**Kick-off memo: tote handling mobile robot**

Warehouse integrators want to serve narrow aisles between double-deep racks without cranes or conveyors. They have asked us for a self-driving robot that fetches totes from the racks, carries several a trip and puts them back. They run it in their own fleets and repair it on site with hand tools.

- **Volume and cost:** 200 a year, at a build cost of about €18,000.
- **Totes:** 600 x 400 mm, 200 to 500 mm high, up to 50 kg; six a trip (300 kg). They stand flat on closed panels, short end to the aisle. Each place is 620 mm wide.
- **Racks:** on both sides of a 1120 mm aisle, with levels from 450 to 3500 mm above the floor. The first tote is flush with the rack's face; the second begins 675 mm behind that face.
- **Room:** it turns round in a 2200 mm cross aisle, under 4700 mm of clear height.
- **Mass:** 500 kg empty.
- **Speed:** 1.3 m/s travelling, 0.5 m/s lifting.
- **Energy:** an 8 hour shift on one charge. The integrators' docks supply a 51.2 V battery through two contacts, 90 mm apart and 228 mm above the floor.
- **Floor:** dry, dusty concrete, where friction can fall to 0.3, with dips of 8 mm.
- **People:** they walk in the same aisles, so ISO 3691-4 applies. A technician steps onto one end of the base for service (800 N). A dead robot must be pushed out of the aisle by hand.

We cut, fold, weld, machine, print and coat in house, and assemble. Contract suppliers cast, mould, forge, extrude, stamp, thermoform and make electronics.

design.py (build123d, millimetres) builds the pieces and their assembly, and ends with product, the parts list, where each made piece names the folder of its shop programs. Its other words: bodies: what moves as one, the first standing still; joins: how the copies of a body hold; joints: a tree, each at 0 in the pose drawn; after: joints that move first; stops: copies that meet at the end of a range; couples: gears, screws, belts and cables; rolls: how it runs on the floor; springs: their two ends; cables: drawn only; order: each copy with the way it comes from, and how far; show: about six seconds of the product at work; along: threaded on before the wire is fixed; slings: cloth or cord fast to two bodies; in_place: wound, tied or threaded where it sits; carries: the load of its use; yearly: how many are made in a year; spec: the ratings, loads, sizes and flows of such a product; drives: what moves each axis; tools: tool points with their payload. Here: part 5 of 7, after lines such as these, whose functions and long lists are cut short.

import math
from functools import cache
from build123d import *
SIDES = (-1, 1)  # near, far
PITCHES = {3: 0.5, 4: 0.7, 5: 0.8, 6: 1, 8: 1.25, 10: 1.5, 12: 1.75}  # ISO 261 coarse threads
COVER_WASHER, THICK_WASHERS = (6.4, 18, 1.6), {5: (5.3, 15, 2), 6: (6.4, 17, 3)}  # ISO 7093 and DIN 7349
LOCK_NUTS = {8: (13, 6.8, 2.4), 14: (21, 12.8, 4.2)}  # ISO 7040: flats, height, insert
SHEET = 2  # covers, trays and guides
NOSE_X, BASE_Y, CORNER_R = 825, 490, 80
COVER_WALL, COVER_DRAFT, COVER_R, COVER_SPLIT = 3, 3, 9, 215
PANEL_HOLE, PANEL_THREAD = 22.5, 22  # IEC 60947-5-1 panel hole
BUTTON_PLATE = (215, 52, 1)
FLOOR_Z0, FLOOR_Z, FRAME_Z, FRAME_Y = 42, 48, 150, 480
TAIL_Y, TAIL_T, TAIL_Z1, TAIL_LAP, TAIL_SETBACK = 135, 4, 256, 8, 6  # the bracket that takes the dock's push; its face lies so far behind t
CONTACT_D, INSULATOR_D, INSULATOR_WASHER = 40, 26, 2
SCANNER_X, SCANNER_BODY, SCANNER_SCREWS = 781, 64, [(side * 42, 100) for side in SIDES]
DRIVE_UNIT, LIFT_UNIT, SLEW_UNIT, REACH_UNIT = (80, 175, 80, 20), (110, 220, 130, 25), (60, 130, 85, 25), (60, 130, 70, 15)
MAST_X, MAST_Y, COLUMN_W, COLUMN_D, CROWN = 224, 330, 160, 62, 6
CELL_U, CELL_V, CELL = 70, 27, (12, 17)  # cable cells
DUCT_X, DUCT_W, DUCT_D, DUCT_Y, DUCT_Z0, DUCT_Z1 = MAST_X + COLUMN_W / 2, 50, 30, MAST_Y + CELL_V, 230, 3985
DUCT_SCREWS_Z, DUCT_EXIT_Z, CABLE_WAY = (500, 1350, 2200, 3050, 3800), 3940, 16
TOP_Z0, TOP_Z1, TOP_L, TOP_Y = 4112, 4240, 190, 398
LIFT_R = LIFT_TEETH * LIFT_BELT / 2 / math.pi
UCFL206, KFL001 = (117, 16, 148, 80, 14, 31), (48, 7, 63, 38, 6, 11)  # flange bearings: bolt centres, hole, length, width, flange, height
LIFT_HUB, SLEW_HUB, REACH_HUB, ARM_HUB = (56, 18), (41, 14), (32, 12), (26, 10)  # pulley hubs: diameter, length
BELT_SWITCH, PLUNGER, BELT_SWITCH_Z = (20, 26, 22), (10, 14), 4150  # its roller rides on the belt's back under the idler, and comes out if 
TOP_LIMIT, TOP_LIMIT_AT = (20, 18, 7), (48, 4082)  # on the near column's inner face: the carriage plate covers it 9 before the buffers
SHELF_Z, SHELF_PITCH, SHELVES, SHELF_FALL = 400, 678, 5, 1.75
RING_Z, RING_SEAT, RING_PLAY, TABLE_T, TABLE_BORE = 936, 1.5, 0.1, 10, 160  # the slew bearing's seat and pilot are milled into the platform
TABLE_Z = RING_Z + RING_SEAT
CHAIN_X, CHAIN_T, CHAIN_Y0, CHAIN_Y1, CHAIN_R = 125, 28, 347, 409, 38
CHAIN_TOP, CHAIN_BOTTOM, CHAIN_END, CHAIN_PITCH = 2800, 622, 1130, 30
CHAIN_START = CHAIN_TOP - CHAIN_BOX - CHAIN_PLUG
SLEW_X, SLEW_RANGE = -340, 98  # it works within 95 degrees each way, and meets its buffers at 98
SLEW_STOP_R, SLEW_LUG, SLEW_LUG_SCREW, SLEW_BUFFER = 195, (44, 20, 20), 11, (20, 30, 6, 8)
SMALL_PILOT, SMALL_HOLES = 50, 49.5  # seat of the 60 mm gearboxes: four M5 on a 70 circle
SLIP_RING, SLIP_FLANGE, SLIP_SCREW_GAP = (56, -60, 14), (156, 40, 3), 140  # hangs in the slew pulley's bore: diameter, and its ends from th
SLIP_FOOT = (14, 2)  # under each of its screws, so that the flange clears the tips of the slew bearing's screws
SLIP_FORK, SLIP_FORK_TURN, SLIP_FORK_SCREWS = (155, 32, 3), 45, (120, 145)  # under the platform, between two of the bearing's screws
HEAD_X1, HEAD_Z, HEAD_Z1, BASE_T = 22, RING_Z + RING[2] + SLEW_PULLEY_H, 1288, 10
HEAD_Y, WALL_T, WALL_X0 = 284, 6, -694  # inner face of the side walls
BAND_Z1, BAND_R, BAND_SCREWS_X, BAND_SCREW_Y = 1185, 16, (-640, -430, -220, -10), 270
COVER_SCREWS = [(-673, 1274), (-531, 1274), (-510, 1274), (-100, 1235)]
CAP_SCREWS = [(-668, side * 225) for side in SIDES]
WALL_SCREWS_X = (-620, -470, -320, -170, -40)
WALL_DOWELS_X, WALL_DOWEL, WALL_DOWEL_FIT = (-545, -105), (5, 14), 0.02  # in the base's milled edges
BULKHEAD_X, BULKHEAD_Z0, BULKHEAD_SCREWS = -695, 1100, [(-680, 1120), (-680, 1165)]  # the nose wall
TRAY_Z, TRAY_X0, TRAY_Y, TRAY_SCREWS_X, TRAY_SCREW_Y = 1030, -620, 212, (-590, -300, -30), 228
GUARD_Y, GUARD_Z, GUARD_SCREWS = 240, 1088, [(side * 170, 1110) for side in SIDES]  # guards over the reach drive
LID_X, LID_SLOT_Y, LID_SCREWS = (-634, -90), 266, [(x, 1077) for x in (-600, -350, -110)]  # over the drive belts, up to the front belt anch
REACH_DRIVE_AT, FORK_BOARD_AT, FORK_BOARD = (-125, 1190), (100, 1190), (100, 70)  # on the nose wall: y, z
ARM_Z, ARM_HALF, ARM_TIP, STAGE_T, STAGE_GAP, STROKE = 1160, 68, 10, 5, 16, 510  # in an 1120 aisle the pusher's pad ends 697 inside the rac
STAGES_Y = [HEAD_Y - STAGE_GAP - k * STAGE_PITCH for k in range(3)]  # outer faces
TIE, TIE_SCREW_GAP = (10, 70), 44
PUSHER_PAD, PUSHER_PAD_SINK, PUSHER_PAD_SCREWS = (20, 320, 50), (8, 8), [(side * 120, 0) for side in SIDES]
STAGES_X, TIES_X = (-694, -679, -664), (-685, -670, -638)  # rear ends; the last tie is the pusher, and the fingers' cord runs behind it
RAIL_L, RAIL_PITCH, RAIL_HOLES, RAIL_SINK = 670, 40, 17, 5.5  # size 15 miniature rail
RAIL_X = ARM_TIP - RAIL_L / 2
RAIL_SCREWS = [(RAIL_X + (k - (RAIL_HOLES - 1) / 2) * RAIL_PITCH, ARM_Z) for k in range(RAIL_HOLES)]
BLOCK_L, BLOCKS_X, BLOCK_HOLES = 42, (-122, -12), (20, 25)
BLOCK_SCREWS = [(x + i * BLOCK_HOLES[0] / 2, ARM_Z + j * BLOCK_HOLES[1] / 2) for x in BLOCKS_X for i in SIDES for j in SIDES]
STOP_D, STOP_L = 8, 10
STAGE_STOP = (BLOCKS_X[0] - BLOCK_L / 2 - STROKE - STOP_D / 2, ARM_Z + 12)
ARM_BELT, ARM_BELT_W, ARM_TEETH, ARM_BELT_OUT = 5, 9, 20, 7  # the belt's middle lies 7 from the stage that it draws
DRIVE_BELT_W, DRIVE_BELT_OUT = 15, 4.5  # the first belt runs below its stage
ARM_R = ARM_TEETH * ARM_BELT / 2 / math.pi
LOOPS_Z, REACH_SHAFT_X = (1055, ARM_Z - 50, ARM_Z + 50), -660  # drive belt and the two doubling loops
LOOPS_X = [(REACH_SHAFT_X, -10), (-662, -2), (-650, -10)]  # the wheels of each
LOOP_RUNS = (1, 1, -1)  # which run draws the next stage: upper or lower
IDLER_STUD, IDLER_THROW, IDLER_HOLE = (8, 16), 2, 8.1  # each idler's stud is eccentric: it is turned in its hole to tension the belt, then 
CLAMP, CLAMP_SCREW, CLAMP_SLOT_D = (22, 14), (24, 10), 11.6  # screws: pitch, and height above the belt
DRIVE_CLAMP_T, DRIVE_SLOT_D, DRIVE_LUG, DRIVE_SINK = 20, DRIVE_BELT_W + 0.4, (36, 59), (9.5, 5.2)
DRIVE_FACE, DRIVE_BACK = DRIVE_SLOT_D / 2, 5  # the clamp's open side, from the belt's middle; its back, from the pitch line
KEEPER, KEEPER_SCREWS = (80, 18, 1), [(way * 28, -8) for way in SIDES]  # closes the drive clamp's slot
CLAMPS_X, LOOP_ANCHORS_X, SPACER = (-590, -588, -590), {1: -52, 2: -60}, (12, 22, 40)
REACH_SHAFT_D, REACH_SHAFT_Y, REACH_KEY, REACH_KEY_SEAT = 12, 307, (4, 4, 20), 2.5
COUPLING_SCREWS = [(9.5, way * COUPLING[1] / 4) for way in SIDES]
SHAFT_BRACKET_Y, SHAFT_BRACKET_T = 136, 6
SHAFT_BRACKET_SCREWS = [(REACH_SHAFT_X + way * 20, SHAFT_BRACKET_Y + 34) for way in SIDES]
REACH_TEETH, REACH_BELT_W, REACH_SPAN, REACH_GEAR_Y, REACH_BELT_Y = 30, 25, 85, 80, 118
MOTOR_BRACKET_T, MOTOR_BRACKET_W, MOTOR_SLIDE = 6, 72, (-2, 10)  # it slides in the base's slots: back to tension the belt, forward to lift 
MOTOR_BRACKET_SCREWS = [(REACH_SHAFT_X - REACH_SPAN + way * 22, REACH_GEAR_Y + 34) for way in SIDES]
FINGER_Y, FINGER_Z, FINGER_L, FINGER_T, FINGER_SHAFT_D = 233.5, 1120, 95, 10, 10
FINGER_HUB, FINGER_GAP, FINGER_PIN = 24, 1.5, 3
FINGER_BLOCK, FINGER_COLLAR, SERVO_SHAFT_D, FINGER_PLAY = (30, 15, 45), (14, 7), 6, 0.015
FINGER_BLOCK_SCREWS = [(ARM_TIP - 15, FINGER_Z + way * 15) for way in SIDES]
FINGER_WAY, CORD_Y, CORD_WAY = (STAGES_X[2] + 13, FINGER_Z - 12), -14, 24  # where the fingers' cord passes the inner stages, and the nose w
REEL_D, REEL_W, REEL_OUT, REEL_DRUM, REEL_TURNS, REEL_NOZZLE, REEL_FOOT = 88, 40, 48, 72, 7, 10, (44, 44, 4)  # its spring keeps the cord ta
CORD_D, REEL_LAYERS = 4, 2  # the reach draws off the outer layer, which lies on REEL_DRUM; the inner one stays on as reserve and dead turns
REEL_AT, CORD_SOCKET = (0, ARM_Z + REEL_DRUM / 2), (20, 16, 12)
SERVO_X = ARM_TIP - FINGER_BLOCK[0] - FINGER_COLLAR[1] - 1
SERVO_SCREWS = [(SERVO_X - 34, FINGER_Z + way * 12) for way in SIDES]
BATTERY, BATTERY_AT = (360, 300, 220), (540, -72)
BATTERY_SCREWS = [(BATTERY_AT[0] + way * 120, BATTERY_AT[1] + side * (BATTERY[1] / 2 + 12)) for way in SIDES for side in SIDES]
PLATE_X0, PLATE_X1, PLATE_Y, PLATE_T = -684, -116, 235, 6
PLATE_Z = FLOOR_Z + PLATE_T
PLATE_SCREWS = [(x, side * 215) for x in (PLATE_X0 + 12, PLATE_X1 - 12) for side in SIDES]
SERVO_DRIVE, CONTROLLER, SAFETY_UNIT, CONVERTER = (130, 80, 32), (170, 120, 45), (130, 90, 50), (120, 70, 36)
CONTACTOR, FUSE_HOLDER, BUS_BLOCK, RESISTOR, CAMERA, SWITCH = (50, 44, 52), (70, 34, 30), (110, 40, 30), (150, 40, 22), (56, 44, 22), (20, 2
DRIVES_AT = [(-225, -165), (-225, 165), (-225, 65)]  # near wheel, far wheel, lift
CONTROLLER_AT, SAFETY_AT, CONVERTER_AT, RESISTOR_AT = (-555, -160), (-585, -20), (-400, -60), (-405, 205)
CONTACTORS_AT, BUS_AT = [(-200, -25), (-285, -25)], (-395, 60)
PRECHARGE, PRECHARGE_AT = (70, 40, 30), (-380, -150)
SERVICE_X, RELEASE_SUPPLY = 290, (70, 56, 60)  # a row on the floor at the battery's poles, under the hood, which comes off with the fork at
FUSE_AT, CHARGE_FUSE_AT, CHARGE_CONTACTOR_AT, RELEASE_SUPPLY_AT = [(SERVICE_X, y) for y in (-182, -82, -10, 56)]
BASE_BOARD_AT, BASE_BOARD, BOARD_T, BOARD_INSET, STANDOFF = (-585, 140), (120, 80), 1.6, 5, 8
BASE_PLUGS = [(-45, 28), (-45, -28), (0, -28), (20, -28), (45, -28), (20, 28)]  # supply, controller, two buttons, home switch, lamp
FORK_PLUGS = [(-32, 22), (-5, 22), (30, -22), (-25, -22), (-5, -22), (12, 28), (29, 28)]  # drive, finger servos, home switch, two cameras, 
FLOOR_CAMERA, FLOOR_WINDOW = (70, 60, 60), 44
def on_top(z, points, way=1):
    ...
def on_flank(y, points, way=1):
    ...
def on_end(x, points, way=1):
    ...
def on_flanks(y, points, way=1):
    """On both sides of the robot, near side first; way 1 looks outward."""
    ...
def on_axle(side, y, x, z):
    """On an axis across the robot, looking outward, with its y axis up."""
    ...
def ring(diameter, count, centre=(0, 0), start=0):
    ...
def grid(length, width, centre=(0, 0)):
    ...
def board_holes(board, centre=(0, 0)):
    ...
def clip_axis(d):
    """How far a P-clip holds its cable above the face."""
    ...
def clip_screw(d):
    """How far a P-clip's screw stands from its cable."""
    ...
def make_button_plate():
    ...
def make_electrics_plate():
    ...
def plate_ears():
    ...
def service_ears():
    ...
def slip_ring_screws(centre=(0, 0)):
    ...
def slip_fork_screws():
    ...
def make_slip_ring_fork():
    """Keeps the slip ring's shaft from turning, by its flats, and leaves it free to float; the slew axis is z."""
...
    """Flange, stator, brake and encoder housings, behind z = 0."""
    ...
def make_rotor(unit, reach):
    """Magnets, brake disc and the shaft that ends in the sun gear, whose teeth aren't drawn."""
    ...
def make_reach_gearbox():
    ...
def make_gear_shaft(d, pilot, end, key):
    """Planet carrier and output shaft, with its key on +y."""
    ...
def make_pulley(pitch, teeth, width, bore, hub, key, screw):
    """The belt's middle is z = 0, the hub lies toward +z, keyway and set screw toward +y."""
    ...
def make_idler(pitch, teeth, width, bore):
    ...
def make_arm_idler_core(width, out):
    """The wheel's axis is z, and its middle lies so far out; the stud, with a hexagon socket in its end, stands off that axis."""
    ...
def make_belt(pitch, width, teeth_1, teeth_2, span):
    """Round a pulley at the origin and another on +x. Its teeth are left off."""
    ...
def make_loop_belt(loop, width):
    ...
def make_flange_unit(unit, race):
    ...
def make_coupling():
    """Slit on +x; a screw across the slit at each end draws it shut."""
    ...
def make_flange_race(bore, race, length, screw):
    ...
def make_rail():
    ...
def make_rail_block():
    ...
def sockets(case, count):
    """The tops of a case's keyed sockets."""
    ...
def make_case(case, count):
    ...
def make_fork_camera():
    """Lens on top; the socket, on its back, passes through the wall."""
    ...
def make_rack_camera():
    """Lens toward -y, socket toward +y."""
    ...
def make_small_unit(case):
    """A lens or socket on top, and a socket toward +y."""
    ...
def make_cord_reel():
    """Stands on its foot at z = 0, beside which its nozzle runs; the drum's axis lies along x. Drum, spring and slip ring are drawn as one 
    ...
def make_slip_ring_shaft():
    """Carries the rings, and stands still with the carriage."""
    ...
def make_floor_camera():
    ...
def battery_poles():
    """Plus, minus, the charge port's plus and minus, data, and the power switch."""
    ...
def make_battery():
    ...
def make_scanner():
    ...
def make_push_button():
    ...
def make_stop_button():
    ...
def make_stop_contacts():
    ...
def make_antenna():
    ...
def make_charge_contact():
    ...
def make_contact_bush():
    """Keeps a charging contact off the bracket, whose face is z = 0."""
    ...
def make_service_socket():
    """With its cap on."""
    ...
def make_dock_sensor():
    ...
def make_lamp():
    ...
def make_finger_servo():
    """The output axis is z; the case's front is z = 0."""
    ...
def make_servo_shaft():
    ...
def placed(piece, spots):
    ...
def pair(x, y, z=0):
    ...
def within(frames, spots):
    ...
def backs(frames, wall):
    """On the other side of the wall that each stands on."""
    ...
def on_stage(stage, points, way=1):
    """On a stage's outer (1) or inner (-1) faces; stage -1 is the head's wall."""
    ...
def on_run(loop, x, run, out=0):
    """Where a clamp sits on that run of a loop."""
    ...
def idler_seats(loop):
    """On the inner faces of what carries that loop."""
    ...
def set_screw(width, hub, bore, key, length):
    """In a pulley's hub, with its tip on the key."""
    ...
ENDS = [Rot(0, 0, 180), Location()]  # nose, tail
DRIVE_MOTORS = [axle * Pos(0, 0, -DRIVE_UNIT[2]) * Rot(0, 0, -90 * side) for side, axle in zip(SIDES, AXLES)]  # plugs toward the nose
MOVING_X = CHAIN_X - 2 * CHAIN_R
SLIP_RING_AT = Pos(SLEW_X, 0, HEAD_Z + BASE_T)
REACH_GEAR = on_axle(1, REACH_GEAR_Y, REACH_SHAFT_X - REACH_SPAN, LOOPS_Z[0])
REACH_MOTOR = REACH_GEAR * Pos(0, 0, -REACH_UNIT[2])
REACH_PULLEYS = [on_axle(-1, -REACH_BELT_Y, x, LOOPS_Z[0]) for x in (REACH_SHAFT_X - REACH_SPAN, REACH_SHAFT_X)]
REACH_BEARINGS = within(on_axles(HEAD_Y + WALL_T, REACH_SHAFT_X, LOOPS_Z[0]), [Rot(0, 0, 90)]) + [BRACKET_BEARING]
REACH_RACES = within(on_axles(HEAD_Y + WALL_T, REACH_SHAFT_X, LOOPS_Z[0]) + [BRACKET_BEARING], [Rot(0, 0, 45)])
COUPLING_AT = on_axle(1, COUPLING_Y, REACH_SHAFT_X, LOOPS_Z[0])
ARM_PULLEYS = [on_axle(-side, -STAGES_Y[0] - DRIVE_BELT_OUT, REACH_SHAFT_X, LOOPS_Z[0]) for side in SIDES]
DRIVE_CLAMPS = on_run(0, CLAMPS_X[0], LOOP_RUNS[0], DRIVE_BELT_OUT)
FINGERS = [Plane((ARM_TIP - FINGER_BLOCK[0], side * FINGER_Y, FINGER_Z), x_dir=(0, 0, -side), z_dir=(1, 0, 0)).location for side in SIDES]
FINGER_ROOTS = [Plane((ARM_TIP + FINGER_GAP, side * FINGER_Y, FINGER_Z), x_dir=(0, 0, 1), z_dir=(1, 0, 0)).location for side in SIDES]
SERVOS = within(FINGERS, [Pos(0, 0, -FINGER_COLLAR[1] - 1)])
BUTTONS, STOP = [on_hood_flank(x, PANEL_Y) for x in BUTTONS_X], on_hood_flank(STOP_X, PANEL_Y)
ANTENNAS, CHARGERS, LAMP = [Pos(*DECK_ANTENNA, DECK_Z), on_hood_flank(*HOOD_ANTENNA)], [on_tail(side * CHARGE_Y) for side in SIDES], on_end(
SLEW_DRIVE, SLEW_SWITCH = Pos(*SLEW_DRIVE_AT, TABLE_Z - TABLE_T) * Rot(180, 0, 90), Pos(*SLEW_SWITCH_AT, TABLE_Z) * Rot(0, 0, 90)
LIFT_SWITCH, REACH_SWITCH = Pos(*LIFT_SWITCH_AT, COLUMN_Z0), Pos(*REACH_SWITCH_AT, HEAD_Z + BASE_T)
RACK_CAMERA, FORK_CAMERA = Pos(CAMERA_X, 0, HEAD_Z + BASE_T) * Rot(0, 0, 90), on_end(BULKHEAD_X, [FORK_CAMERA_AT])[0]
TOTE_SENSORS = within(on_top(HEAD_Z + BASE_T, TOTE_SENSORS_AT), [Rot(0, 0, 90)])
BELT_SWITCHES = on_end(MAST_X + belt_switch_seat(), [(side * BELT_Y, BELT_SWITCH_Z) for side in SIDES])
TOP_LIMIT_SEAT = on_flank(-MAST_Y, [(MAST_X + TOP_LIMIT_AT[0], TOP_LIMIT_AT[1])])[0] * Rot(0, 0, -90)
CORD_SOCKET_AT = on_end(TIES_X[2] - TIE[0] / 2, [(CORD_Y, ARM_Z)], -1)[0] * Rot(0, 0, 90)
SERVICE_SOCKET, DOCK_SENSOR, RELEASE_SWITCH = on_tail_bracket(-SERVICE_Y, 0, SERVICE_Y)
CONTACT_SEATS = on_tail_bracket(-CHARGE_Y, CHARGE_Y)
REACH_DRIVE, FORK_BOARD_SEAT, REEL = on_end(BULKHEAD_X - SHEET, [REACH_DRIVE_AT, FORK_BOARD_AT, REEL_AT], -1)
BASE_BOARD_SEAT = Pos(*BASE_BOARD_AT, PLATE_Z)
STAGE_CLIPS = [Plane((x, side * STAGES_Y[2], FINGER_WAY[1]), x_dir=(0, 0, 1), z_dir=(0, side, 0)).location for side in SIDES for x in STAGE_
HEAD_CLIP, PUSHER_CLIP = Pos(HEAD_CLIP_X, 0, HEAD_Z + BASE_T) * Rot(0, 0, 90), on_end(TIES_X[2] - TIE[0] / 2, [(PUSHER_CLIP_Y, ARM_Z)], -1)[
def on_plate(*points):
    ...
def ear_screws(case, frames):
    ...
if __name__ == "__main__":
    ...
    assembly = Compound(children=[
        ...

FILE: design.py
        *placed(make_slip_ring_shaft(), [SLIP_RING_AT * Rot(0, 0, SLIP_FORK_TURN)]),  # Slip ring shaft
        *placed(make_slip_ring_fork(), [Pos(SLEW_X, 0, TABLE_Z - TABLE_T) * Rot(0, 0, SLIP_FORK_TURN)]),  # Slip ring fork
        *placed(make_screw("cap", 4, 12), within([SLIP_RING_AT], on_top(SLIP_FOOT[1] + SLIP_FLANGE[2], slip_ring_screws())) + on_top(TABLE_Z - TABLE_T - SLIP_FORK[2], slip_fork_screws(), -1)),  # Slip ring screw
        Location() * make_head_base(),  # Head base-1
        *placed(make_slew_lug(), [Pos(SLEW_X - SLEW_STOP_R, 0, HEAD_Z)]),  # Slew lug
        *placed(make_screw("cap", 8, 25), on_top(HEAD_Z + BASE_T, lug_screws())),  # Lug screw
        *placed(make_dowel(*WALL_DOWEL), on_flanks(HEAD_Y + WALL_T - 1 - WALL_DOWEL[1], wall_dowels())),  # Wall dowel
        *placed(make_head_wall(), pair(0, HEAD_Y + WALL_T / 2)),  # Head wall
        Location() * make_nose_wall(),  # Nose wall-1
        *placed(make_screw("cap", 5, 16), on_stage(-1, [(x, HEAD_Z + BASE_T / 2) for x in WALL_SCREWS_X])),  # Wall screw
        *placed(make_clinch_nut(4), nose_wall_nuts()),  # Nose wall nut
        *placed(make_clinch_nut(3), on_end(BULKHEAD_X, board_holes(FORK_BOARD, FORK_BOARD_AT))),  # Fork board nut
        *placed(make_screw("button", 4, 10), on_stage(-1, BULKHEAD_SCREWS)),  # Nose wall screw
        Location() * make_band(),  # Band-1
        Location() * make_near_side_cover(),  # Near side cover-1
        Location() * make_far_side_cover(),  # Far side cover-1
        Location() * make_nose_cap(),  # Nose cap-1
        Location() * make_fork_tray(),  # Fork tray-1
        *placed(make_screw("button", 4, 10), on_top(HEAD_Z - SHEET, [(x, side * BAND_SCREW_Y) for side in SIDES for x in BAND_SCREWS_X], -1)),  # Band screw
        *placed(make_screw("button", 4, 8), on_flanks(HEAD_Y + WALL_T + SHEET, COVER_SCREWS)),  # Side cover screw
        *placed(make_screw("button", 4, 8), on_top(HEAD_Z1, CAP_SCREWS)),  # Nose cap screw
        Location() * make_near_belt_guard(),  # Near belt guard-1
        Location() * make_far_belt_guard(),  # Far belt guard-1
        Location() * make_shaft_guard(),  # Shaft guard-1
        *placed(make_screw("button", 4, 8), on_end(BULKHEAD_X + SHEET, GUARD_SCREWS)),  # Shaft guard screw
        Location() * make_near_belt_lid(),  # Near belt lid-1
        Location() * make_far_belt_lid(),  # Far belt lid-1
        *placed(make_clinch_nut(4), on_flanks(GUARD_Y + SHEET, LID_SCREWS)),  # Belt lid nut
        *placed(make_screw("button", 4, 8), on_flanks(GUARD_Y - SHEET, LID_SCREWS, -1)),  # Belt lid screw
        *placed(make_screw("button", 4, 12), on_top(HEAD_Z + BASE_T + 2 * SHEET, [(x, side * TRAY_SCREW_Y) for side in SIDES for x in TRAY_SCREWS_X])),  # Tray screw
        Location() * make_motor_bracket(),  # Motor bracket-1
        *placed(make_sleeve(*THICK_WASHERS[6]), on_top(HEAD_Z, MOTOR_BRACKET_SCREWS, -1)),  # Motor bracket washer
        *placed(make_screw("cap", 6, 20), on_top(HEAD_Z - THICK_WASHERS[6][2], MOTOR_BRACKET_SCREWS, -1)),  # Motor bracket screw
        *placed(make_motor(REACH_UNIT), [REACH_MOTOR]),  # Reach motor
        *placed(make_rotor(REACH_UNIT, REACH_UNIT[2] - 50.2), [REACH_MOTOR]),  # Reach rotor
        *placed(make_reach_gearbox(), [REACH_GEAR]),  # Reach gearbox
        *placed(make_gear_shaft(14, 3.5, REACH_BELT_Y + 15 - REACH_GEAR_Y, 5), [REACH_GEAR]),  # Reach gear shaft
        *placed(make_screw("cap", 5, 16), within([REACH_GEAR], on_top(MOTOR_BRACKET_T, grid(SMALL_HOLES, SMALL_HOLES)))),  # Reach gearbox screw
        *placed(make_pulley(ARM_BELT, REACH_TEETH, REACH_BELT_W, 14, REACH_HUB, 5, 5), REACH_PULLEYS[:1]),  # Reach pinion
        *placed(make_pulley(ARM_BELT, REACH_TEETH, REACH_BELT_W, REACH_SHAFT_D, REACH_HUB, 4, 4), REACH_PULLEYS[1:]),  # Reach pulley
        *placed(make_pulley(ARM_BELT, ARM_TEETH, DRIVE_BELT_W, REACH_SHAFT_D, ARM_HUB, 4, 4), ARM_PULLEYS),  # Arm pulley
        *placed(make_screw("set", 5, 6), within(REACH_PULLEYS[:1], set_screw(REACH_BELT_W, REACH_HUB, 14, 2, 6))),  # Reach pinion screw
        *placed(make_screw("set", 4, 5), within(REACH_PULLEYS[1:], set_screw(REACH_BELT_W, REACH_HUB, REACH_SHAFT_D, 1.5, 5)) + within(ARM_PULLEYS, set_screw(DRIVE_BELT_W, ARM_HUB, REACH_SHAFT_D, 1.5, 5))),  # Reach pulley screw
        *placed(make_belt(ARM_BELT, REACH_BELT_W, REACH_TEETH, REACH_TEETH, REACH_SPAN), REACH_PULLEYS[:1]),  # Reach belt
        *placed(make_near_reach_shaft(), [Pos(REACH_SHAFT_X, 0, LOOPS_Z[0])]),  # Near reach shaft
        *placed(make_far_reach_shaft(), [Pos(REACH_SHAFT_X, 0, LOOPS_Z[0])]),  # Far reach shaft
        *placed(make_coupling(), [COUPLING_AT]),  # Coupling
        *placed(make_screw("cap", 4, 12), within([COUPLING_AT], on_flank(4, COUPLING_SCREWS))),  # Coupling screw
        Location() * make_shaft_bracket(),  # Shaft bracket-1
        *placed(make_screw("cap", 6, 16), on_top(HEAD_Z + BASE_T + SHAFT_BRACKET_T, SHAFT_BRACKET_SCREWS)),  # Shaft bracket screw
        *placed(make_key(REACH_KEY), [on_axle(1, y, REACH_SHAFT_X, LOOPS_Z[0] + REACH_SHAFT_D / 2 - REACH_KEY_SEAT) for y in reach_keys()]),  # Reach key
        *placed(make_flange_unit(KFL001, 20), REACH_BEARINGS),  # Reach bearing
        *placed(make_flange_race(REACH_SHAFT_D, 20, 17, 4), REACH_RACES),  # Reach bearing race
        *placed(make_screw("set", 4, 4), within(REACH_RACES, on_flank(10, [(0, 13.8)]))),  # Reach race screw

        *placed(make_screw("cap", 6, 12), within(REACH_BEARINGS, on_top(KFL001[4], ring(KFL001[0], 2)))),  # Reach bearing screw
        *placed(make_outer_stage(), pair(0, STAGES_Y[0] - STAGE_T / 2)),  # Outer stage
        *placed(make_middle_stage(), pair(0, STAGES_Y[1] - STAGE_T / 2)),  # Middle stage
        *placed(make_inner_stage(), pair(0, STAGES_Y[2] - STAGE_T / 2)),  # Inner stage
        *placed(make_outer_tie(), [Pos(TIES_X[0], 0, ARM_Z)]),  # Outer tie
        *placed(make_middle_tie(), [Pos(TIES_X[1], 0, ARM_Z)]),  # Middle tie
        *placed(make_pusher(), [Pos(TIES_X[2], 0, ARM_Z)]),  # Pusher
        *placed(make_pusher_pad(), [Pos(TIES_X[2] + (TIE[0] + PUSHER_PAD[0]) / 2, 0, ARM_Z)]),  # Pusher pad
        *placed(make_screw("cap", 4, 20), on_end(TIES_X[2] + TIE[0] / 2 + PUSHER_PAD[0] - PUSHER_PAD_SINK[1], [(y, ARM_Z + z) for y, z in PUSHER_PAD_SCREWS])),  # Pusher pad screw
        *placed(make_screw("button", 4, 16), [spot for k in range(3) for spot in on_stage(k, tie_screws(k))]),  # Tie screw
        *placed(make_rail(), [spot for k in range(3) for spot in on_stage(k, [(RAIL_X, ARM_Z)])]),  # Rail
        *placed(make_rail_block(), [spot for k in range(3) for spot in on_stage(k, [(x, ARM_Z) for x in BLOCKS_X])]),  # Rail block
        *placed(make_screw("cap", 3, 10), within([spot for k in range(3) for spot in on_stage(k, RAIL_SCREWS)], [Pos(0, 0, RAIL_SINK)])),  # Rail screw
        *placed(make_screw("cap", 3, 10), on_stage(-1, BLOCK_SCREWS)),  # Wall block screw
        *placed(make_screw("cap", 3, 8), on_stage(0, BLOCK_SCREWS) + on_stage(1, BLOCK_SCREWS)),  # Block screw
        *placed(make_sleeve(4.3, STOP_D, STOP_L), [spot for k in range(3) for spot in on_stage(k, [STAGE_STOP])]),  # Stage stop
        *placed(make_screw("button", 4, 14), within([spot for k in range(3) for spot in on_stage(k, [STAGE_STOP])], [Pos(0, 0, STOP_L)])),  # Stop screw
        *placed(make_idler(ARM_BELT, ARM_TEETH, DRIVE_BELT_W, 14), within(idler_seats(0), [Pos(0, 0, STAGE_GAP - DRIVE_BELT_OUT)])),  # Drive idler
        *placed(make_arm_idler_core(DRIVE_BELT_W, STAGE_GAP - DRIVE_BELT_OUT), idler_seats(0)),  # Drive idler core
        *placed(make_idler(ARM_BELT, ARM_TEETH, ARM_BELT_W, 14), within(idler_seats(1) + idler_seats(2), [Pos(0, 0, STAGE_GAP - ARM_BELT_OUT)])),  # Arm idler
        *placed(make_arm_idler_core(ARM_BELT_W, STAGE_GAP - ARM_BELT_OUT), idler_seats(1) + idler_seats(2)),  # Arm idler core
        *placed(make_nut(8, *LOCK_NUTS[8]), [spot for k in range(3) for spot in on_stage(k - 1, idler_studs(k))]),  # Idler nut
        *placed(make_loop_belt(0, DRIVE_BELT_W), on_flanks(STAGES_Y[0] + DRIVE_BELT_OUT, [(REACH_SHAFT_X, LOOPS_Z[0])])),  # Arm belt
        *placed(make_loop_belt(1, ARM_BELT_W), on_flanks(STAGES_Y[1] + ARM_BELT_OUT, idlers(1)[:1])),  # Doubling belt
        *placed(make_loop_belt(2, ARM_BELT_W), on_flanks(STAGES_Y[2] + ARM_BELT_OUT, idlers(2)[:1])),  # Short doubling belt
        *placed(make_drive_clamp(), DRIVE_CLAMPS),  # Drive clamp
        *placed(make_screw("cap", 5, 12), on_flanks(STAGES_Y[0] + DRIVE_BELT_OUT + DRIVE_FACE - DRIVE_SINK[1], drive_clamp_screws())),  # Drive clamp screw
        *placed(make_belt_keeper(), within(DRIVE_CLAMPS, [Pos(0, 0, DRIVE_FACE)])),  # Belt keeper
        *placed(make_screw("button", 3, 6), within(DRIVE_CLAMPS, on_top(DRIVE_FACE + KEEPER[2], KEEPER_SCREWS))),  # Keeper screw
        *placed(make_long_clamp(), on_run(1, CLAMPS_X[1], LOOP_RUNS[1])),  # Long clamp
        *placed(make_belt_clamp(), on_run(2, CLAMPS_X[2], LOOP_RUNS[2]) + [spot for k in (1, 2) for spot in on_run(k, LOOP_ANCHORS_X[k], -LOOP_RUNS[k], 1)]),  # Belt clamp
        *placed(make_clamp_spacer(), [spot for k in (1, 2) for spot in pair(spacer_x(k), STAGES_Y[k] + 1 + CLAMP[1] + SPACER[1] / 2, anchor_screws(k)[0][1])]),  # Clamp spacer
        *placed(make_screw("button", 4, 16), [spot for k in (1, 2) for spot in on_stage(k, clamp_screws(CLAMPS_X[k], k, LOOP_RUNS[k]), -1)]),  # Clamp screw
        *placed(make_screw("cap", 4, 40), on_stage(-1, anchor_screws(1)) + on_stage(0, anchor_screws(2))),  # Anchor screw
        *placed(make_finger_block(), pair(ARM_TIP - FINGER_BLOCK[0] / 2, FINGER_Y, FINGER_Z)),  # Finger block
        *placed(make_screw("button", 5, 16), on_stage(2, FINGER_BLOCK_SCREWS, -1)),  # Finger block screw
        *placed(make_sleeve(FINGER_SHAFT_D, FINGER_SHAFT_D + 2, 10), within(FINGERS, [Location(), Pos(0, 0, FINGER_BLOCK[0] - 10)])),  # Finger bush
        *placed(make_finger_shaft(), FINGERS),  # Finger shaft
        *placed(make_finger(), FINGER_ROOTS),  # Finger
        *placed(make_sleeve(FINGER_SHAFT_D + 0.1, 16, 1), within(FINGER_ROOTS, [Pos(0, 0, -1)])),  # Finger shim
        *placed(make_spring_pin(), within(FINGER_ROOTS, on_flank(FINGER_HUB / 2, [(0, FINGER_T / 2)]))),  # Finger pin
        *placed(make_finger_servo(), SERVOS),  # Finger servo
        *placed(make_servo_shaft(), SERVOS),  # Servo shaft
        *placed(make_screw("set", 4, 4), within(FINGERS, on_flank(SERVO_SHAFT_D / 2 + 3.5, [(0, -FINGER_COLLAR[1] / 2)]))),  # Finger set screw
        *placed(make_grommet(STAGE_T), on_stage(2, [FINGER_WAY])),  # Stage grommet
        *placed(make_cord_reel(), [REEL]),  # Cord reel
        *placed(make_small_unit(CORD_SOCKET), [CORD_SOCKET_AT]),  # Cord socket
        *placed(make_screw("cap", 4, 12), ear_screws(CORD_SOCKET, [CORD_SOCKET_AT])),  # Cord socket screw
        *placed(make_clip(8), [*STAGE_CLIPS, HEAD_CLIP]),  # Cable clip
        *placed(make_clip(4), [PUSHER_CLIP]),  # Cord clip
        *placed(make_screw("button", 4, 6), within([PUSHER_CLIP], on_top(1.6, [(clip_screw(4), 0)])) + within([*STAGE_CLIPS, HEAD_CLIP], on_top(1.6, [(clip_screw(8), 0)]))),  # Clip screw
        *placed(make_screw("cap", 3, 16), on_flanks(FINGER_Y + FINGER_BLOCK[1] / 2 - 3.5, SERVO_SCREWS)),  # Servo screw
        Location() * make_electrics_plate(),  # Electrics plate-1
        *placed(make_screw("cap", 5, 12), on_top(FLOOR_Z + PLATE_T, PLATE_SCREWS)),  # Plate screw
        *placed(make_battery(), [Pos(*BATTERY_AT, FLOOR_Z)]),  # Battery
        *placed(make_screw("cap", 6, 12), on_top(FLOOR_Z + 6, BATTERY_SCREWS)),  # Battery screw
        *placed(make_case(SERVO_DRIVE, 7), on_plate(*DRIVES_AT)),  # Servo drive
        *placed(make_case(SERVO_DRIVE, 6), [SLEW_DRIVE, REACH_DRIVE]),  # Fork drive
        *placed(make_case(CONTROLLER, 7), on_plate(CONTROLLER_AT)),  # Controller
        *placed(make_case(SAFETY_UNIT, 16), on_plate(SAFETY_AT)),  # Safety controller
        *placed(make_case(CONVERTER, 7), on_plate(CONVERTER_AT)),  # Converter
        *placed(make_case(CONTACTOR, 3), on_plate(*CONTACTORS_AT) + on_top(FLOOR_Z, [CHARGE_CONTACTOR_AT])),  # Contactor
        *placed(make_case(PRECHARGE, 3), on_plate(PRECHARGE_AT)),  # Precharge unit
        *placed(make_case(FUSE_HOLDER, 3), on_top(FLOOR_Z, [CHARGE_FUSE_AT])),  # Charge fuse
        *placed(make_case(FUSE_HOLDER, 3), on_top(FLOOR_Z, [FUSE_AT])),  # Main fuse
        *placed(make_case(RELEASE_SUPPLY, 2), on_top(FLOOR_Z, [RELEASE_SUPPLY_AT])),  # Release supply
        *placed(make_case(BUS_BLOCK, 10), on_plate(BUS_AT)),  # Bus block
        *placed(make_case(RESISTOR, 1), on_plate(RESISTOR_AT)),  # Braking resistor
        *placed(make_screw("cap", 4, 8), on_top(PLATE_Z + 3, plate_ears()) + on_top(FLOOR_Z + 3, service_ears())),  # Case screw
        *placed(make_scanner(), ENDS),  # Scanner
        *placed(make_screw("cap", 5, 10), within(ENDS, on_end(SCANNER_X - SCANNER_BODY / 2, SCANNER_SCREWS))),  # Scanner screw
        *placed(make_floor_camera(), [Pos(0, 0, FLOOR_Z)]),  # Floor camera
        *placed(make_fork_camera(), [FORK_CAMERA]),  # Fork camera
        *placed(make_rack_camera(), [RACK_CAMERA]),  # Rack camera
        *placed(make_small_unit(SWITCH), TOTE_SENSORS),  # Tote sensor
        *placed(make_case(SWITCH, 1), [LIFT_SWITCH, SLEW_SWITCH, REACH_SWITCH]),  # Home switch
        *placed(make_screw("cap", 4, 8), ear_screws(FLOOR_CAMERA, [Pos(0, 0, FLOOR_Z)]) + ear_screws(SWITCH, [LIFT_SWITCH]) + ear_screws(SERVO_DRIVE, [SLEW_DRIVE]) + ear_screws(SWITCH, [SLEW_SWITCH])),  # Sensor screw
        *placed(make_screw("cap", 4, 8), ear_screws(CAMERA, [RACK_CAMERA]) + ear_screws(SWITCH, [REACH_SWITCH, *TOTE_SENSORS]) + ear_screws(SERVO_DRIVE, [REACH_DRIVE]) + ear_screws(REEL_FOOT, [REEL]) + ear_screws(CAMERA, [FORK_CAMERA])),  # Head unit screw
        *placed(make_base_board(), [BASE_BOARD_SEAT * Pos(0, 0, STANDOFF)]),  # Base board
        *placed(make_fork_board(), [FORK_BOARD_SEAT * Pos(0, 0, STANDOFF)]),  # Fork board
        *placed(make_standoff(), within([BASE_BOARD_SEAT], on_top(0, board_holes(BASE_BOARD))) + within([FORK_BOARD_SEAT], on_top(0, board_holes(FORK_BOARD)))),  # Standoff
        *placed(make_screw("cap", 3, 6), within([BASE_BOARD_SEAT], on_top(STANDOFF + BOARD_T, board_holes(BASE_BOARD))) + within([FORK_BOARD_SEAT], on_top(STANDOFF + BOARD_T, board_holes(FORK_BOARD)))),  # Board screw
        *placed(make_button_plate(), BUTTONS[1:2]),  # Button plate
        *placed(make_push_button(), within(BUTTONS[:1], [Pos(0, 0, BUTTON_PLATE[2])])),  # Power button
        *placed(make_push_button(), within(BUTTONS[1:], [Pos(0, 0, BUTTON_PLATE[2])])),  # Push button
        *placed(make_stop_button(), [STOP * Pos(0, 0, 1)]),  # Stop button
        *placed(make_stop_contacts(), [STOP * Pos(0, 0, 1)]),  # Stop contacts
        *placed(make_sleeve(PANEL_HOLE, 60, 1), [STOP]),  # Stop legend
        *placed(make_antenna(), ANTENNAS),  # Antenna
        *placed(make_charge_contact(), CHARGERS),  # Charge contact
        *placed(make_contact_bush(), CONTACT_SEATS),  # Contact bush
        *placed(make_sleeve(PANEL_HOLE, CONTACT_D, INSULATOR_WASHER), backs(CONTACT_SEATS, TAIL_T)),  # Contact washer
        *placed(make_nut(PANEL_THREAD, 27, 5), backs(CONTACT_SEATS, TAIL_T + INSULATOR_WASHER)),  # Contact nut
        *placed(make_service_socket(), [SERVICE_SOCKET]),  # Service socket
        *placed(make_push_button(), [RELEASE_SWITCH]),  # Release switch
        *placed(make_dock_sensor(), [DOCK_SENSOR]),  # Dock sensor
        *placed(make_lamp(), [LAMP]),  # Lamp
        *placed(make_nut(PANEL_THREAD, 27, 5), backs([*BUTTONS, STOP, ANTENNAS[1]], COVER_WALL) + backs([SERVICE_SOCKET, DOCK_SENSOR, RELEASE_SWITCH], TAIL_T) + backs(ANTENNAS[:1], COVER_WALL) + backs([LAMP], SHEET)),  # Panel nut
    ])


def copies(name, first, last):
    return [f"{name}-{k}" for k in range(first, last + 1)]


def joined(many, few, how):
    """Shares the first copies out evenly among the second."""
    return [[name, few[k * len(few) // len(many)], how] for k, name in enumerate(many)]


def made(name, material, finish):
    return {"folder": name.lower().replace(" ", "_"), "material": material, "finish": finish}


def bought(name, material, finish, grams, **more):
    return {"bought": name, "material": material, "finish": finish, "grams": grams, **more}


def threads(d, spots, depth, male=False):
    return [{"male": male, "d": d, "pitch": PITCHES[d], "from": list(spot.position), "to": list((spot * Pos(0, 0, -depth)).position)} for spot in spots]


def fine_thread(d, end, male):
    return [{"male": male, "d": d, "pitch": 1.5, "from": [0, 0, 0], "to": [0, 0, end]}]


def hinge(name, on, at, axis, **more):
    return {"name": name, "type": "hinge", "on": on, "moves": name, "at": list(at.position), "axis": list(axis), **more}


def stage_slide(name, on, stage):
    return {"name": name, "type": "slide", "on": on, "moves": name, "at": [BLOCKS_X[0], -STAGES_Y[stage] - 6, ARM_Z], "axis": [1, 0, 0], "range": [-1, STROKE]}


def geared(rotor, joint, ratio, parts):
    return {"follows": rotor, "drive": joint, "ratio": ratio, "between": parts, "unit": True}


def belted(follows, drive, between, belt, ratio):
    return {"follows": follows, "drive": drive, "between": between, "belt": belt, "ratio": ratio}


DRIVE_NAME = "servo gear motor 48 V 1 kW, 3.18 N m, 24 V brake 3.2 N m, encoder, with planetary wheel gearbox 20:1 on taper roller bearings"
LIFT_NAME = "servo gear motor 48 V 1.5 kW, 5 N m, 24 V brake 8 N m with hand release, multi-turn encoder, second shaft end, with right-angle hollow-shaft gearbox 25:1"
SLEW_NAME = "servo gear motor 48 V 400 W, 1.27 N m, 24 V brake, absolute encoder, with right-angle planetary gearbox 25:1"
REACH_NAME = "servo gear motor 48 V 400 W, 1.27 N m, 24 V brake, absolute encoder, with planetary gearbox 15:1"
SERVO_NAME = "bus servo 24 V, 1.2 N m, 15 mm flat case, RS485, with position feedback"
WHEEL_NAME = "drive wheel 200 x 50, polyurethane cast on an aluminium centre, pilot 30, 6 holes on 52, 800 kg"
CASTOR_NAME = "twin-wheel swivel castor 75 x 58, polyurethane, top plate 92 x 92, 105 high, 300 kg"
LIFT_BEARING_NAME = "two-bolt flange bearing UCFL206, 30 mm bore with set screw, M14 bolts at 117 centres"
REACH_BEARING_NAME = "two-bolt flange bearing KFL001, 12 mm bore with set screw, M6 bolts at 48 centres"
LIFT_IDLER_NAME = "idler pulley HTD 8M, 36 teeth, 30 mm belt, on two sealed ball bearings 6004"
ARM_IDLER_NAME = "idler pulley HTD 5M, 20 teeth, 9 mm belt, on sealed ball bearings, eccentric stud M8 x 16"
DRIVE_IDLER_NAME = "idler pulley HTD 5M, 20 teeth, 15 mm belt, on sealed ball bearings, eccentric stud M8 x 16"
ROLLER_NAME = "combined roller bearing 60 mm, polyamide tyres, with screw-adjusted side roller, stub 25, four M5"
RING_NAME = "bolted crossed roller bearing 90 x 210 x 25, static 76.8 kN"
RAIL_NAME = "profile rail and two carriages miniature 15, standard, 670 long, 4.61 kN"
SLIP_NAME = "flanged slip ring 56 x 74 on ball bearings, 60 V, two rings of 20 A and ten of 5 A, gold contacts for CAN, with plugged leads"
STOP_NAME = "latching mushroom emergency stop switch, 22 mm barrel, two NC contacts 24 V 6 A"

ALONG, ACROSS, UPRIGHT = (1, 0, 0), (0, 1, 0), (0, 0, 1)
HANDS = list(enumerate(("near", "far"), 1))
CORNERS = [f"{hand} {end}" for end in ("front", "rear") for _, hand in HANDS]
ROLLER_NAMES = [f"{hand} {level}" for _, hand in HANDS for level in ("lower", "upper")]
BARS = ["Bottom bar-1", *copies("Cross bar", 1, SHELVES)]
LOOP_IDLERS = [(f"{hand} {stage} {end} idler", stage + " stage", Pos(x, side * (STAGES_Y[k] + ARM_BELT_OUT), LOOPS_Z[k]))
               for k, stage in ((1, "outer"), (2, "middle")) for side, (_, hand) in zip(SIDES, HANDS) for end, x in zip(("rear", "front"), LOOPS_X[k])]
LOOP_BELTS = [*copies("Doubling belt", 1, 2), *copies("Short doubling belt", 1, 2)]
LIFT_TURN, ARM_TURN = math.degrees(1 / LIFT_R), math.degrees(1 / ARM_R)  # degrees a millimetre
IDLER_THREAD = threads(IDLER_STUD[0], [Pos(0, IDLER_THROW, 0)], IDLER_STUD[1], male=True)


def lead(d, colour, *runs):
    """A cable along runs of (body, corner, corner, ...); each corner is rounded to 3.25 diameters."""
    corners = [(body, Vector(point)) for body, *points in runs for point in points]
    ways = [(b - a).normalized() for (_, a), (_, b) in zip(corners, corners[1:])]
    through = [(*corners[0], ways[0])]
    for (body, point), before, after in zip(corners[1:], ways, ways[1:]):
        cut = 3.25 * d * math.tan(math.radians(before.get_angle(after)) / 2)
        through += [(body, point - before * cut, before), (body, point + after * cut, after)] if cut > 0.1 else [(body, point, after)]
    through.append((*corners[-1], ways[-1]))
    return {"d": d, "finish": colour + " rubber", "through": [[body, list(point), list(way)] for body, point, way in through]}


def plugs(frame, points):
    return [(frame * Pos(point)).position for point in points]


def at_level(point, z):
    return Vector(point.X, point.Y, z)


def drop(socket, level):
    return [at_level(socket, level), socket]


def patch(d, colour, start, end, level, *way):
    """In the base: up from one socket to a level, along the way, and down into another."""
    return lead(d, colour, ("chassis", start, at_level(start, level), *[(x, y, level) for x, y in way], *drop(end, level)))


def behind(seat, *depths):
    return plugs(seat, [(0, 0, -depth) for depth in depths])


def bay_sockets(case, count, at, z=PLATE_Z):
    return plugs(Pos(*at, z), sockets(case, count))


def in_chain(y):
    """From plug to plug, on the chain's middle line."""
    low = CHAIN_BOTTOM + CHAIN_T / 2
    return [["chassis", [CHAIN_X, y, CHAIN_START], [0, 0, -1]], ["chassis", [CHAIN_X, y, low + CHAIN_R], [0, 0, -1]], ["chassis", [CHAIN_X - CHAIN_R, y, low], [-1, 0, 0]],
            ["carriage", [MOVING_X, y, low + CHAIN_R], [0, 0, 1]], ["carriage", [MOVING_X, y, CHAIN_END], [0, 0, 1]]]


def on_reel(back):
    """The cord on its drum, so many turns back from where it runs off below, toward the pusher.
    Each layer winds back across the one beneath, and the cord climbs to it in half a turn along the flange."""
    layer, turns = divmod(back, REEL_TURNS + 0.5)
    across, climb = min(turns, REEL_TURNS), 2 * max(turns - REEL_TURNS, 0)
    r, turn = REEL_DRUM / 2 - CORD_D * (layer + climb), -back * math.tau
    y, drift = CORD_Y + CORD_D * (REEL_TURNS - across if layer % 2 else across), (1 if layer % 2 else -1) * (0 < turns < REEL_TURNS)
    return ["head", [BULKHEAD_X - SHEET - REEL_OUT + r * math.sin(turn), y, REEL_AT[1] - r * math.cos(turn)], [math.cos(turn), drift * CORD_D / math.tau / r, math.sin(turn)]]


BATTERY_PLUS, BATTERY_MINUS, *CHARGE_POLES, BATTERY_DATA, BATTERY_SWITCH = plugs(Pos(*BATTERY_AT, FLOOR_Z), battery_poles())
NEAR_DRIVE, FAR_DRIVE, LIFT_DRIVE = (bay_sockets(SERVO_DRIVE, 7, at) for at in DRIVES_AT)  # supply, control in, control out, resistor, motor, encoder, brake release
CONTACTOR_1, CONTACTOR_2 = (bay_sockets(CONTACTOR, 3, at) for at in CONTACTORS_AT)  # out, coil, in
BUS, DC_DC = bay_sockets(BUS_BLOCK, 10, BUS_AT), bay_sockets(CONVERTER, 7, CONVERTER_AT)
CPU, SAFETY = bay_sockets(CONTROLLER, 7, CONTROLLER_AT), bay_sockets(SAFETY_UNIT, 16, SAFETY_AT)
PRECHARGER = bay_sockets(PRECHARGE, 3, PRECHARGE_AT)  # out, coil, in
FUSE, CHARGE_FUSE = (bay_sockets(FUSE_HOLDER, 3, at, FLOOR_Z) for at in (FUSE_AT, CHARGE_FUSE_AT))  # main, branch, battery
CHARGE_CONTACTOR = bay_sockets(CONTACTOR, 3, CHARGE_CONTACTOR_AT, FLOOR_Z)
RELEASE_IN, RELEASE_OUT = bay_sockets(RELEASE_SUPPLY, 2, RELEASE_SUPPLY_AT, FLOOR_Z)
BASE_IO, FORK_IO = (plugs(seat, [(x, y, STANDOFF + BOARD_T) for x, y in places]) for seat, places in ((BASE_BOARD_SEAT, BASE_PLUGS), (FORK_BOARD_SEAT, FORK_PLUGS)))
SLEW_IO, REACH_IO = (plugs(seat, sockets(SERVO_DRIVE, 6)) for seat in (SLEW_DRIVE, REACH_DRIVE))  # hybrid in, hybrid out, 24 V and CAN out, switch, motor, encoder
LIFT_HOME, SLEW_HOME, REACH_HOME = (plugs(seat, sockets(SWITCH, 1))[0] for seat in (LIFT_SWITCH, SLEW_SWITCH, REACH_SWITCH))
MOTOR_LEADS = (("orange", 4), ("green", 5))  # power with brake, and encoder: colour, socket of the drive
CELL_Y, FRONT_CELL_X, REAR_CELL_X = MAST_Y + CELL_V, MAST_X - CELL_U + 1, MAST_X + CELL_U - 4
SENSOR_PLUGS = [plugs(seat, [(0, SWITCH[1] / 2 + out, SWITCH[2] / 2) for out in (6, 40)]) for seat in TOTE_SENSORS]
BELT_PLUGS = [plugs(seat, [(0, BELT_SWITCH[1] / 2 + 6, BELT_SWITCH[2] / 2)])[0] for seat in BELT_SWITCHES]
TOP_LIMIT_LEAD = plugs(TOP_LIMIT_SEAT, [(0, TOP_LIMIT[1] / 2 + out, TOP_LIMIT[2] / 2) for out in (6, 33)])
CORD_END, *CORD_ON = plugs(CORD_SOCKET_AT, [(0, 0, CORD_SOCKET[2] + 5), *[(0, CORD_SOCKET[1] / 2 + out, CORD_SOCKET[2] / 2) for out in (6, 30)]])
REEL_PLUG, = plugs(REEL, [(REEL_W / 2, 0, REEL_OUT)])
SERVO_END, FINGER_WAY_X, FINGER_WAY_Z = SERVO_X - 42, *FINGER_WAY
CORD_X, STAGE_CORD_Y, UNDER_TRAY = TIES_X[2] - TIE[0] / 2 - clip_axis(4), STAGES_Y[2] + clip_axis(8), HEAD_Z + BASE_T + clip_axis(8)


def up_the_mast(way):
    """From the foot of the duct to the top beam; the two leads lie side by side."""
    x, y, z = DUCT_X + 17, CELL_Y + 2.2 * way, TOP_Z0 + 63 + 3 * way
    return [(x, 250, 205 - 2 * way), (x, y, 205 - 2 * way), (x, y, DUCT_EXIT_Z - 6), (REAR_CELL_X, y, DUCT_EXIT_Z + 1), (REAR_CELL_X, y, z), (REAR_CELL_X, 295, z)]


def along_stage(way):
    """From a finger's servo back through the clips to the grommet; the two cords lie one above the other."""
    z = FINGER_WAY_Z + 2 * way
    return [(SERVO_END, FINGER_Y, FINGER_Z + 6 * way), (SERVO_END - 40, FINGER_Y, FINGER_Z + 6 * way), (-240, STAGE_CORD_Y, z), (-600, STAGE_CORD_Y, z), (FINGER_WAY_X, 234, z)]

# Rails
#   51.2 V, 60 A: battery > 63 A fuse > two contactors in series > bus block, in 16 mm2. The power button switches the pack on and off. The bus feeds both wheel drives and
#     the lift drive, each through a 40 A fuse and 2 x 6 mm2, and, through a 15 A fuse and the mast cable (2 x 1.5 mm2), the slew and reach drives, which never run together.
#     Precharge: the first contactor closes, the precharge unit fills the drives' 10 mF through 22 ohm (2.3 A) for 1.2 s, and the second closes on less than 0.3 V.
#     With 300 kg aboard, 0.5 m/s2 at 1.3 m/s takes 18 A from the pack, and the lift at full speed 22 A. The drives share a limit of 53 A on their supply, which leaves 7 A
#     for the converter; they give their peak torque at low speed only.
#   Charging, 51.2 V, 50 A: plus contact > charge contactor > 63 A fuse > the battery's charge port. The safety controller closes that contactor only while the dock sensor
#     hears the charger, so the contacts are dead off the dock and after a stop.
#     A flat pack is woken by a hand charger: service socket > 20 A fuse > the charge port, in 2.5 mm2, past the contactor and with no need of 24 V.
#   24 V, 15 A: battery > 10 A fuse > converter, with a fuse in each output > controller, safety controller, base board, the drives' logic, and the release supply. It stays on after a stop.
#   Switched 24 V, 6 A: the safety controller's two relay contacts in series > bus block > control lead and mast cable > all five brakes and both finger servos.
#   Release 24 V, 3 A: the release supply's own cells > release switch in the tail, a contact for each wheel > the wheel drives' release terminals > both wheel brakes, 1 A for 45 minutes.
#     It needs neither pack, converter nor controller. The switch's third contact tells the safety controller, which keeps the torque off while the robot is pushed.
#     The lift's brake is released by its lever under the hood, with a crank on the motor's hexagon: 9 turns at 3 N m raise the fork 100, which frees the deck.
#   3.3 V, 0.5 A: a step-down converter on each board.
# Motors, each with a power lead that also carries its 24 V brake, and an encoder lead; the currents are those in the windings
#   wheels 2 x 1 kW, 26 A, 78 A peak, in 4 mm2, and lift 1.5 kW, 38 A, 76 A peak, in 6 mm2: the three 40 A drives in the base; the lift drive has the braking resistor
#   slew and reach 400 W, 10 A, 30 A peak: the 12 A drives under the platform and in the nose; the reach drive is limited to what its belts bear, 347 N at the tips,
#     and by the lift's encoder to 900 N m about the floor: with the fingers above 2590 the limit falls, to 251 N at the 3500 level, where a 50 kg tote needs 245 N at friction 0.5, and to 225 N at the top. A tote that snags stops the reach.
#   fingers: two bus servos, 24 V 1 A, on the fork board's RS485 port and the switched 24 V, by the cord reel; the port has a TVS array, and the board's only VH socket
# Stop circuit: stop button (2 NC), both edges, both scanners, both belt switches and the top limit > safety controller. Each trip ramps the base down at 0.45 m/s2 (SS1), then gives safe torque off on the control lead,
#   which runs through all five drives with CAN and both 24 V rails, and cuts the switched 24 V: the brakes close and the fingers go dead. Button and edges also drop the contactors.
#   From 1.3 m/s that takes 1.9 m, and 0.3 m to react; the scanners' field grows with the speed to 2.6 m. Lift, slew and reach stop at once.
#   A slack or broken belt locks the lift until it is repaired, while the other belt holds the fork; the top limit leaves it free to go down.
# Inputs: start and reset buttons and the lift's home switch > base board, which also switches the lamp; slew home switch > slew drive; dock sensor > safety controller;
#   reach home switch, both cameras of the head and both tote sensors > fork board; floor camera, two antennas and the battery's data > controller.
#   Lift, slew and travel wait until the arms are home and no tote lies across the fork's mouth. The robot backs at 0.3 m/s at most, and only with the fork lowered.
# The mast cable lies fixed up to the chain's upper box. In the chain it is five plugged cables of 5 mm or less, so that the bend is 7.6 diameters or more:
#   two single cores of 2.5 mm2 for 51.2 V, the two 24 V rails, safe torque off, and CAN. It enters the head through a slip ring on the slew axis, so that no cable twists.
# The looms in the base and under the platform are bundled and tied to the frame; the ties aren't drawn
CABLES = [
    # 51.2 V
    lead(8, "red", ("chassis", BATTERY_PLUS, *drop(FUSE[2], BATTERY_PLUS.Z))),
    lead(8, "black", ("chassis", BATTERY_MINUS, BATTERY_MINUS - (200, 0, 0), (-130, 15, BATTERY_MINUS.Z), (-280, 15, BATTERY_MINUS.Z), *drop(BUS[7], BATTERY_MINUS.Z))),
    patch(8, "red", FUSE[0], CONTACTOR_1[2], 166, (60, FUSE_AT[1])),
    patch(8, "red", CONTACTOR_1[0], CONTACTOR_2[2], 155),
    patch(8, "red", CONTACTOR_2[0], BUS[6], 155),
    *[patch(10, "grey", BUS[k], drive[0], level) for k, drive, level in ((3, NEAR_DRIVE, 142), (4, FAR_DRIVE, 152), (8, LIFT_DRIVE, 139))],
    patch(4, "red", FUSE[1], DC_DC[5], 174, (60, -170), (-130, -100), (-320, -100)),
    patch(4, "black", BUS[2], DC_DC[4], 128),
    patch(6, "grey", LIFT_DRIVE[3], bay_sockets(RESISTOR, 1, RESISTOR_AT)[0], 130),
    *[patch(3, "red", stud - (0, 5.5, 0), PRECHARGER[k], level) for stud, k, level in ((CONTACTOR_1[0], 2, 124), (CONTACTOR_2[0], 0, 134))],
    lead(8, "red", ("chassis", *behind(CHARGERS[0], 28, 75), (NOSE_X - 75, 90, 225), (CHARGE_CONTACTOR[0].X, 90, 225), *drop(CHARGE_CONTACTOR[0], 225))),
    patch(8, "red", CHARGE_CONTACTOR[2], CHARGE_FUSE[0], 140),
    lead(8, "red", ("chassis", CHARGE_POLES[0], *drop(CHARGE_FUSE[2], CHARGE_POLES[0].Z))),
    lead(8, "black", ("chassis", *behind(CHARGERS[1], 28, 60), (NOSE_X - 60, 102, 225), (314, 102, 225), (314, CHARGE_POLES[1].Y, CHARGE_POLES[1].Z), CHARGE_POLES[1])),
    lead(4, "red", ("chassis", *behind(SERVICE_SOCKET * Pos(4, 0, 0), 28, 66), (750, -228, 225), (SERVICE_X, -228, 225), *drop(CHARGE_FUSE[1], 225))),
    lead(4, "black", ("chassis", *behind(SERVICE_SOCKET * Pos(-4, 0, 0), 28, 60), (756, -234, 230), (322, -234, 230), (322, CHARGE_POLES[1].Y - 8, 230), CHARGE_POLES[1] - (22, 8, 0), CHARGE_POLES[1] - (0, 8, 0))),
    # brake release
    patch(4, "grey", DC_DC[6], RELEASE_IN, 172, (-300, RELEASE_IN.Y)),
    lead(4, "blue", ("chassis", *behind(RELEASE_SWITCH * Pos(0, 6, 0), 29, 80), (600, 116, 236), (RELEASE_OUT.X, 116, 236), *drop(RELEASE_OUT, 236))),
    *[lead(4, colour, ("chassis", *behind(RELEASE_SWITCH * Pos(across, -3, 0), 29, 60), (600, 116 + across, 200), (300, 116 + across, 180), (0, 116 + across, 180), (x, 116 + across, z), *drop(end, z)))
      for colour, across, x, z, end in (("blue", -5, -140, 134, NEAR_DRIVE[6]), ("yellow", 0, -470, 168, SAFETY[14]), ("blue", 5, -140, 134, FAR_DRIVE[6]))],
    # 24 V and control
    *[patch(5, "grey", DC_DC[k], end, level) for k, end, level in ((0, CPU[6], 140), (1, SAFETY[9], 146), (2, BASE_IO[0], 134))],
    patch(5, "grey", DC_DC[3], BUS[5], 133),
    patch(5, "yellow", SAFETY[13], BUS[9], 127, (-460, 10), (-370, 10)),
    *[patch(5, "violet", start, end, level) for start, end, level in ((CPU[3], SAFETY[6], 152), (CPU[0], BASE_IO[1], 158), (SAFETY[8], NEAR_DRIVE[1], 170), (NEAR_DRIVE[2], LIFT_DRIVE[1], 176),
                                                                     (LIFT_DRIVE[2], FAR_DRIVE[1], 138), (FAR_DRIVE[2], BUS[1], 162))],
    *[patch(4, "yellow", SAFETY[k], contactor[1], 180, (-480, y), (-330, y)) for k, contactor, y in ((7, CONTACTOR_1, -5), (5, CONTACTOR_2, -40))],
    patch(4, "yellow", SAFETY[10], PRECHARGER[1], 164),
    patch(4, "yellow", SAFETY[11], CHARGE_CONTACTOR[1], 178, (-470, 72), (160, 72)),
    # motors of the base
    *[lead(d, colour, (f"{hand} rocker", plug, plug - (45, 0, 0)), ("chassis", (-110, plug.Y, 170 - 12 * (k - 4)), *drop(drive[k], 170 - 12 * (k - 4))))
      for (_, hand), motor, drive in zip(HANDS, DRIVE_MOTORS, (NEAR_DRIVE, FAR_DRIVE)) for d, (colour, k), plug in zip((11, 6), MOTOR_LEADS, plugs(motor, motor_plugs(DRIVE_UNIT)))],
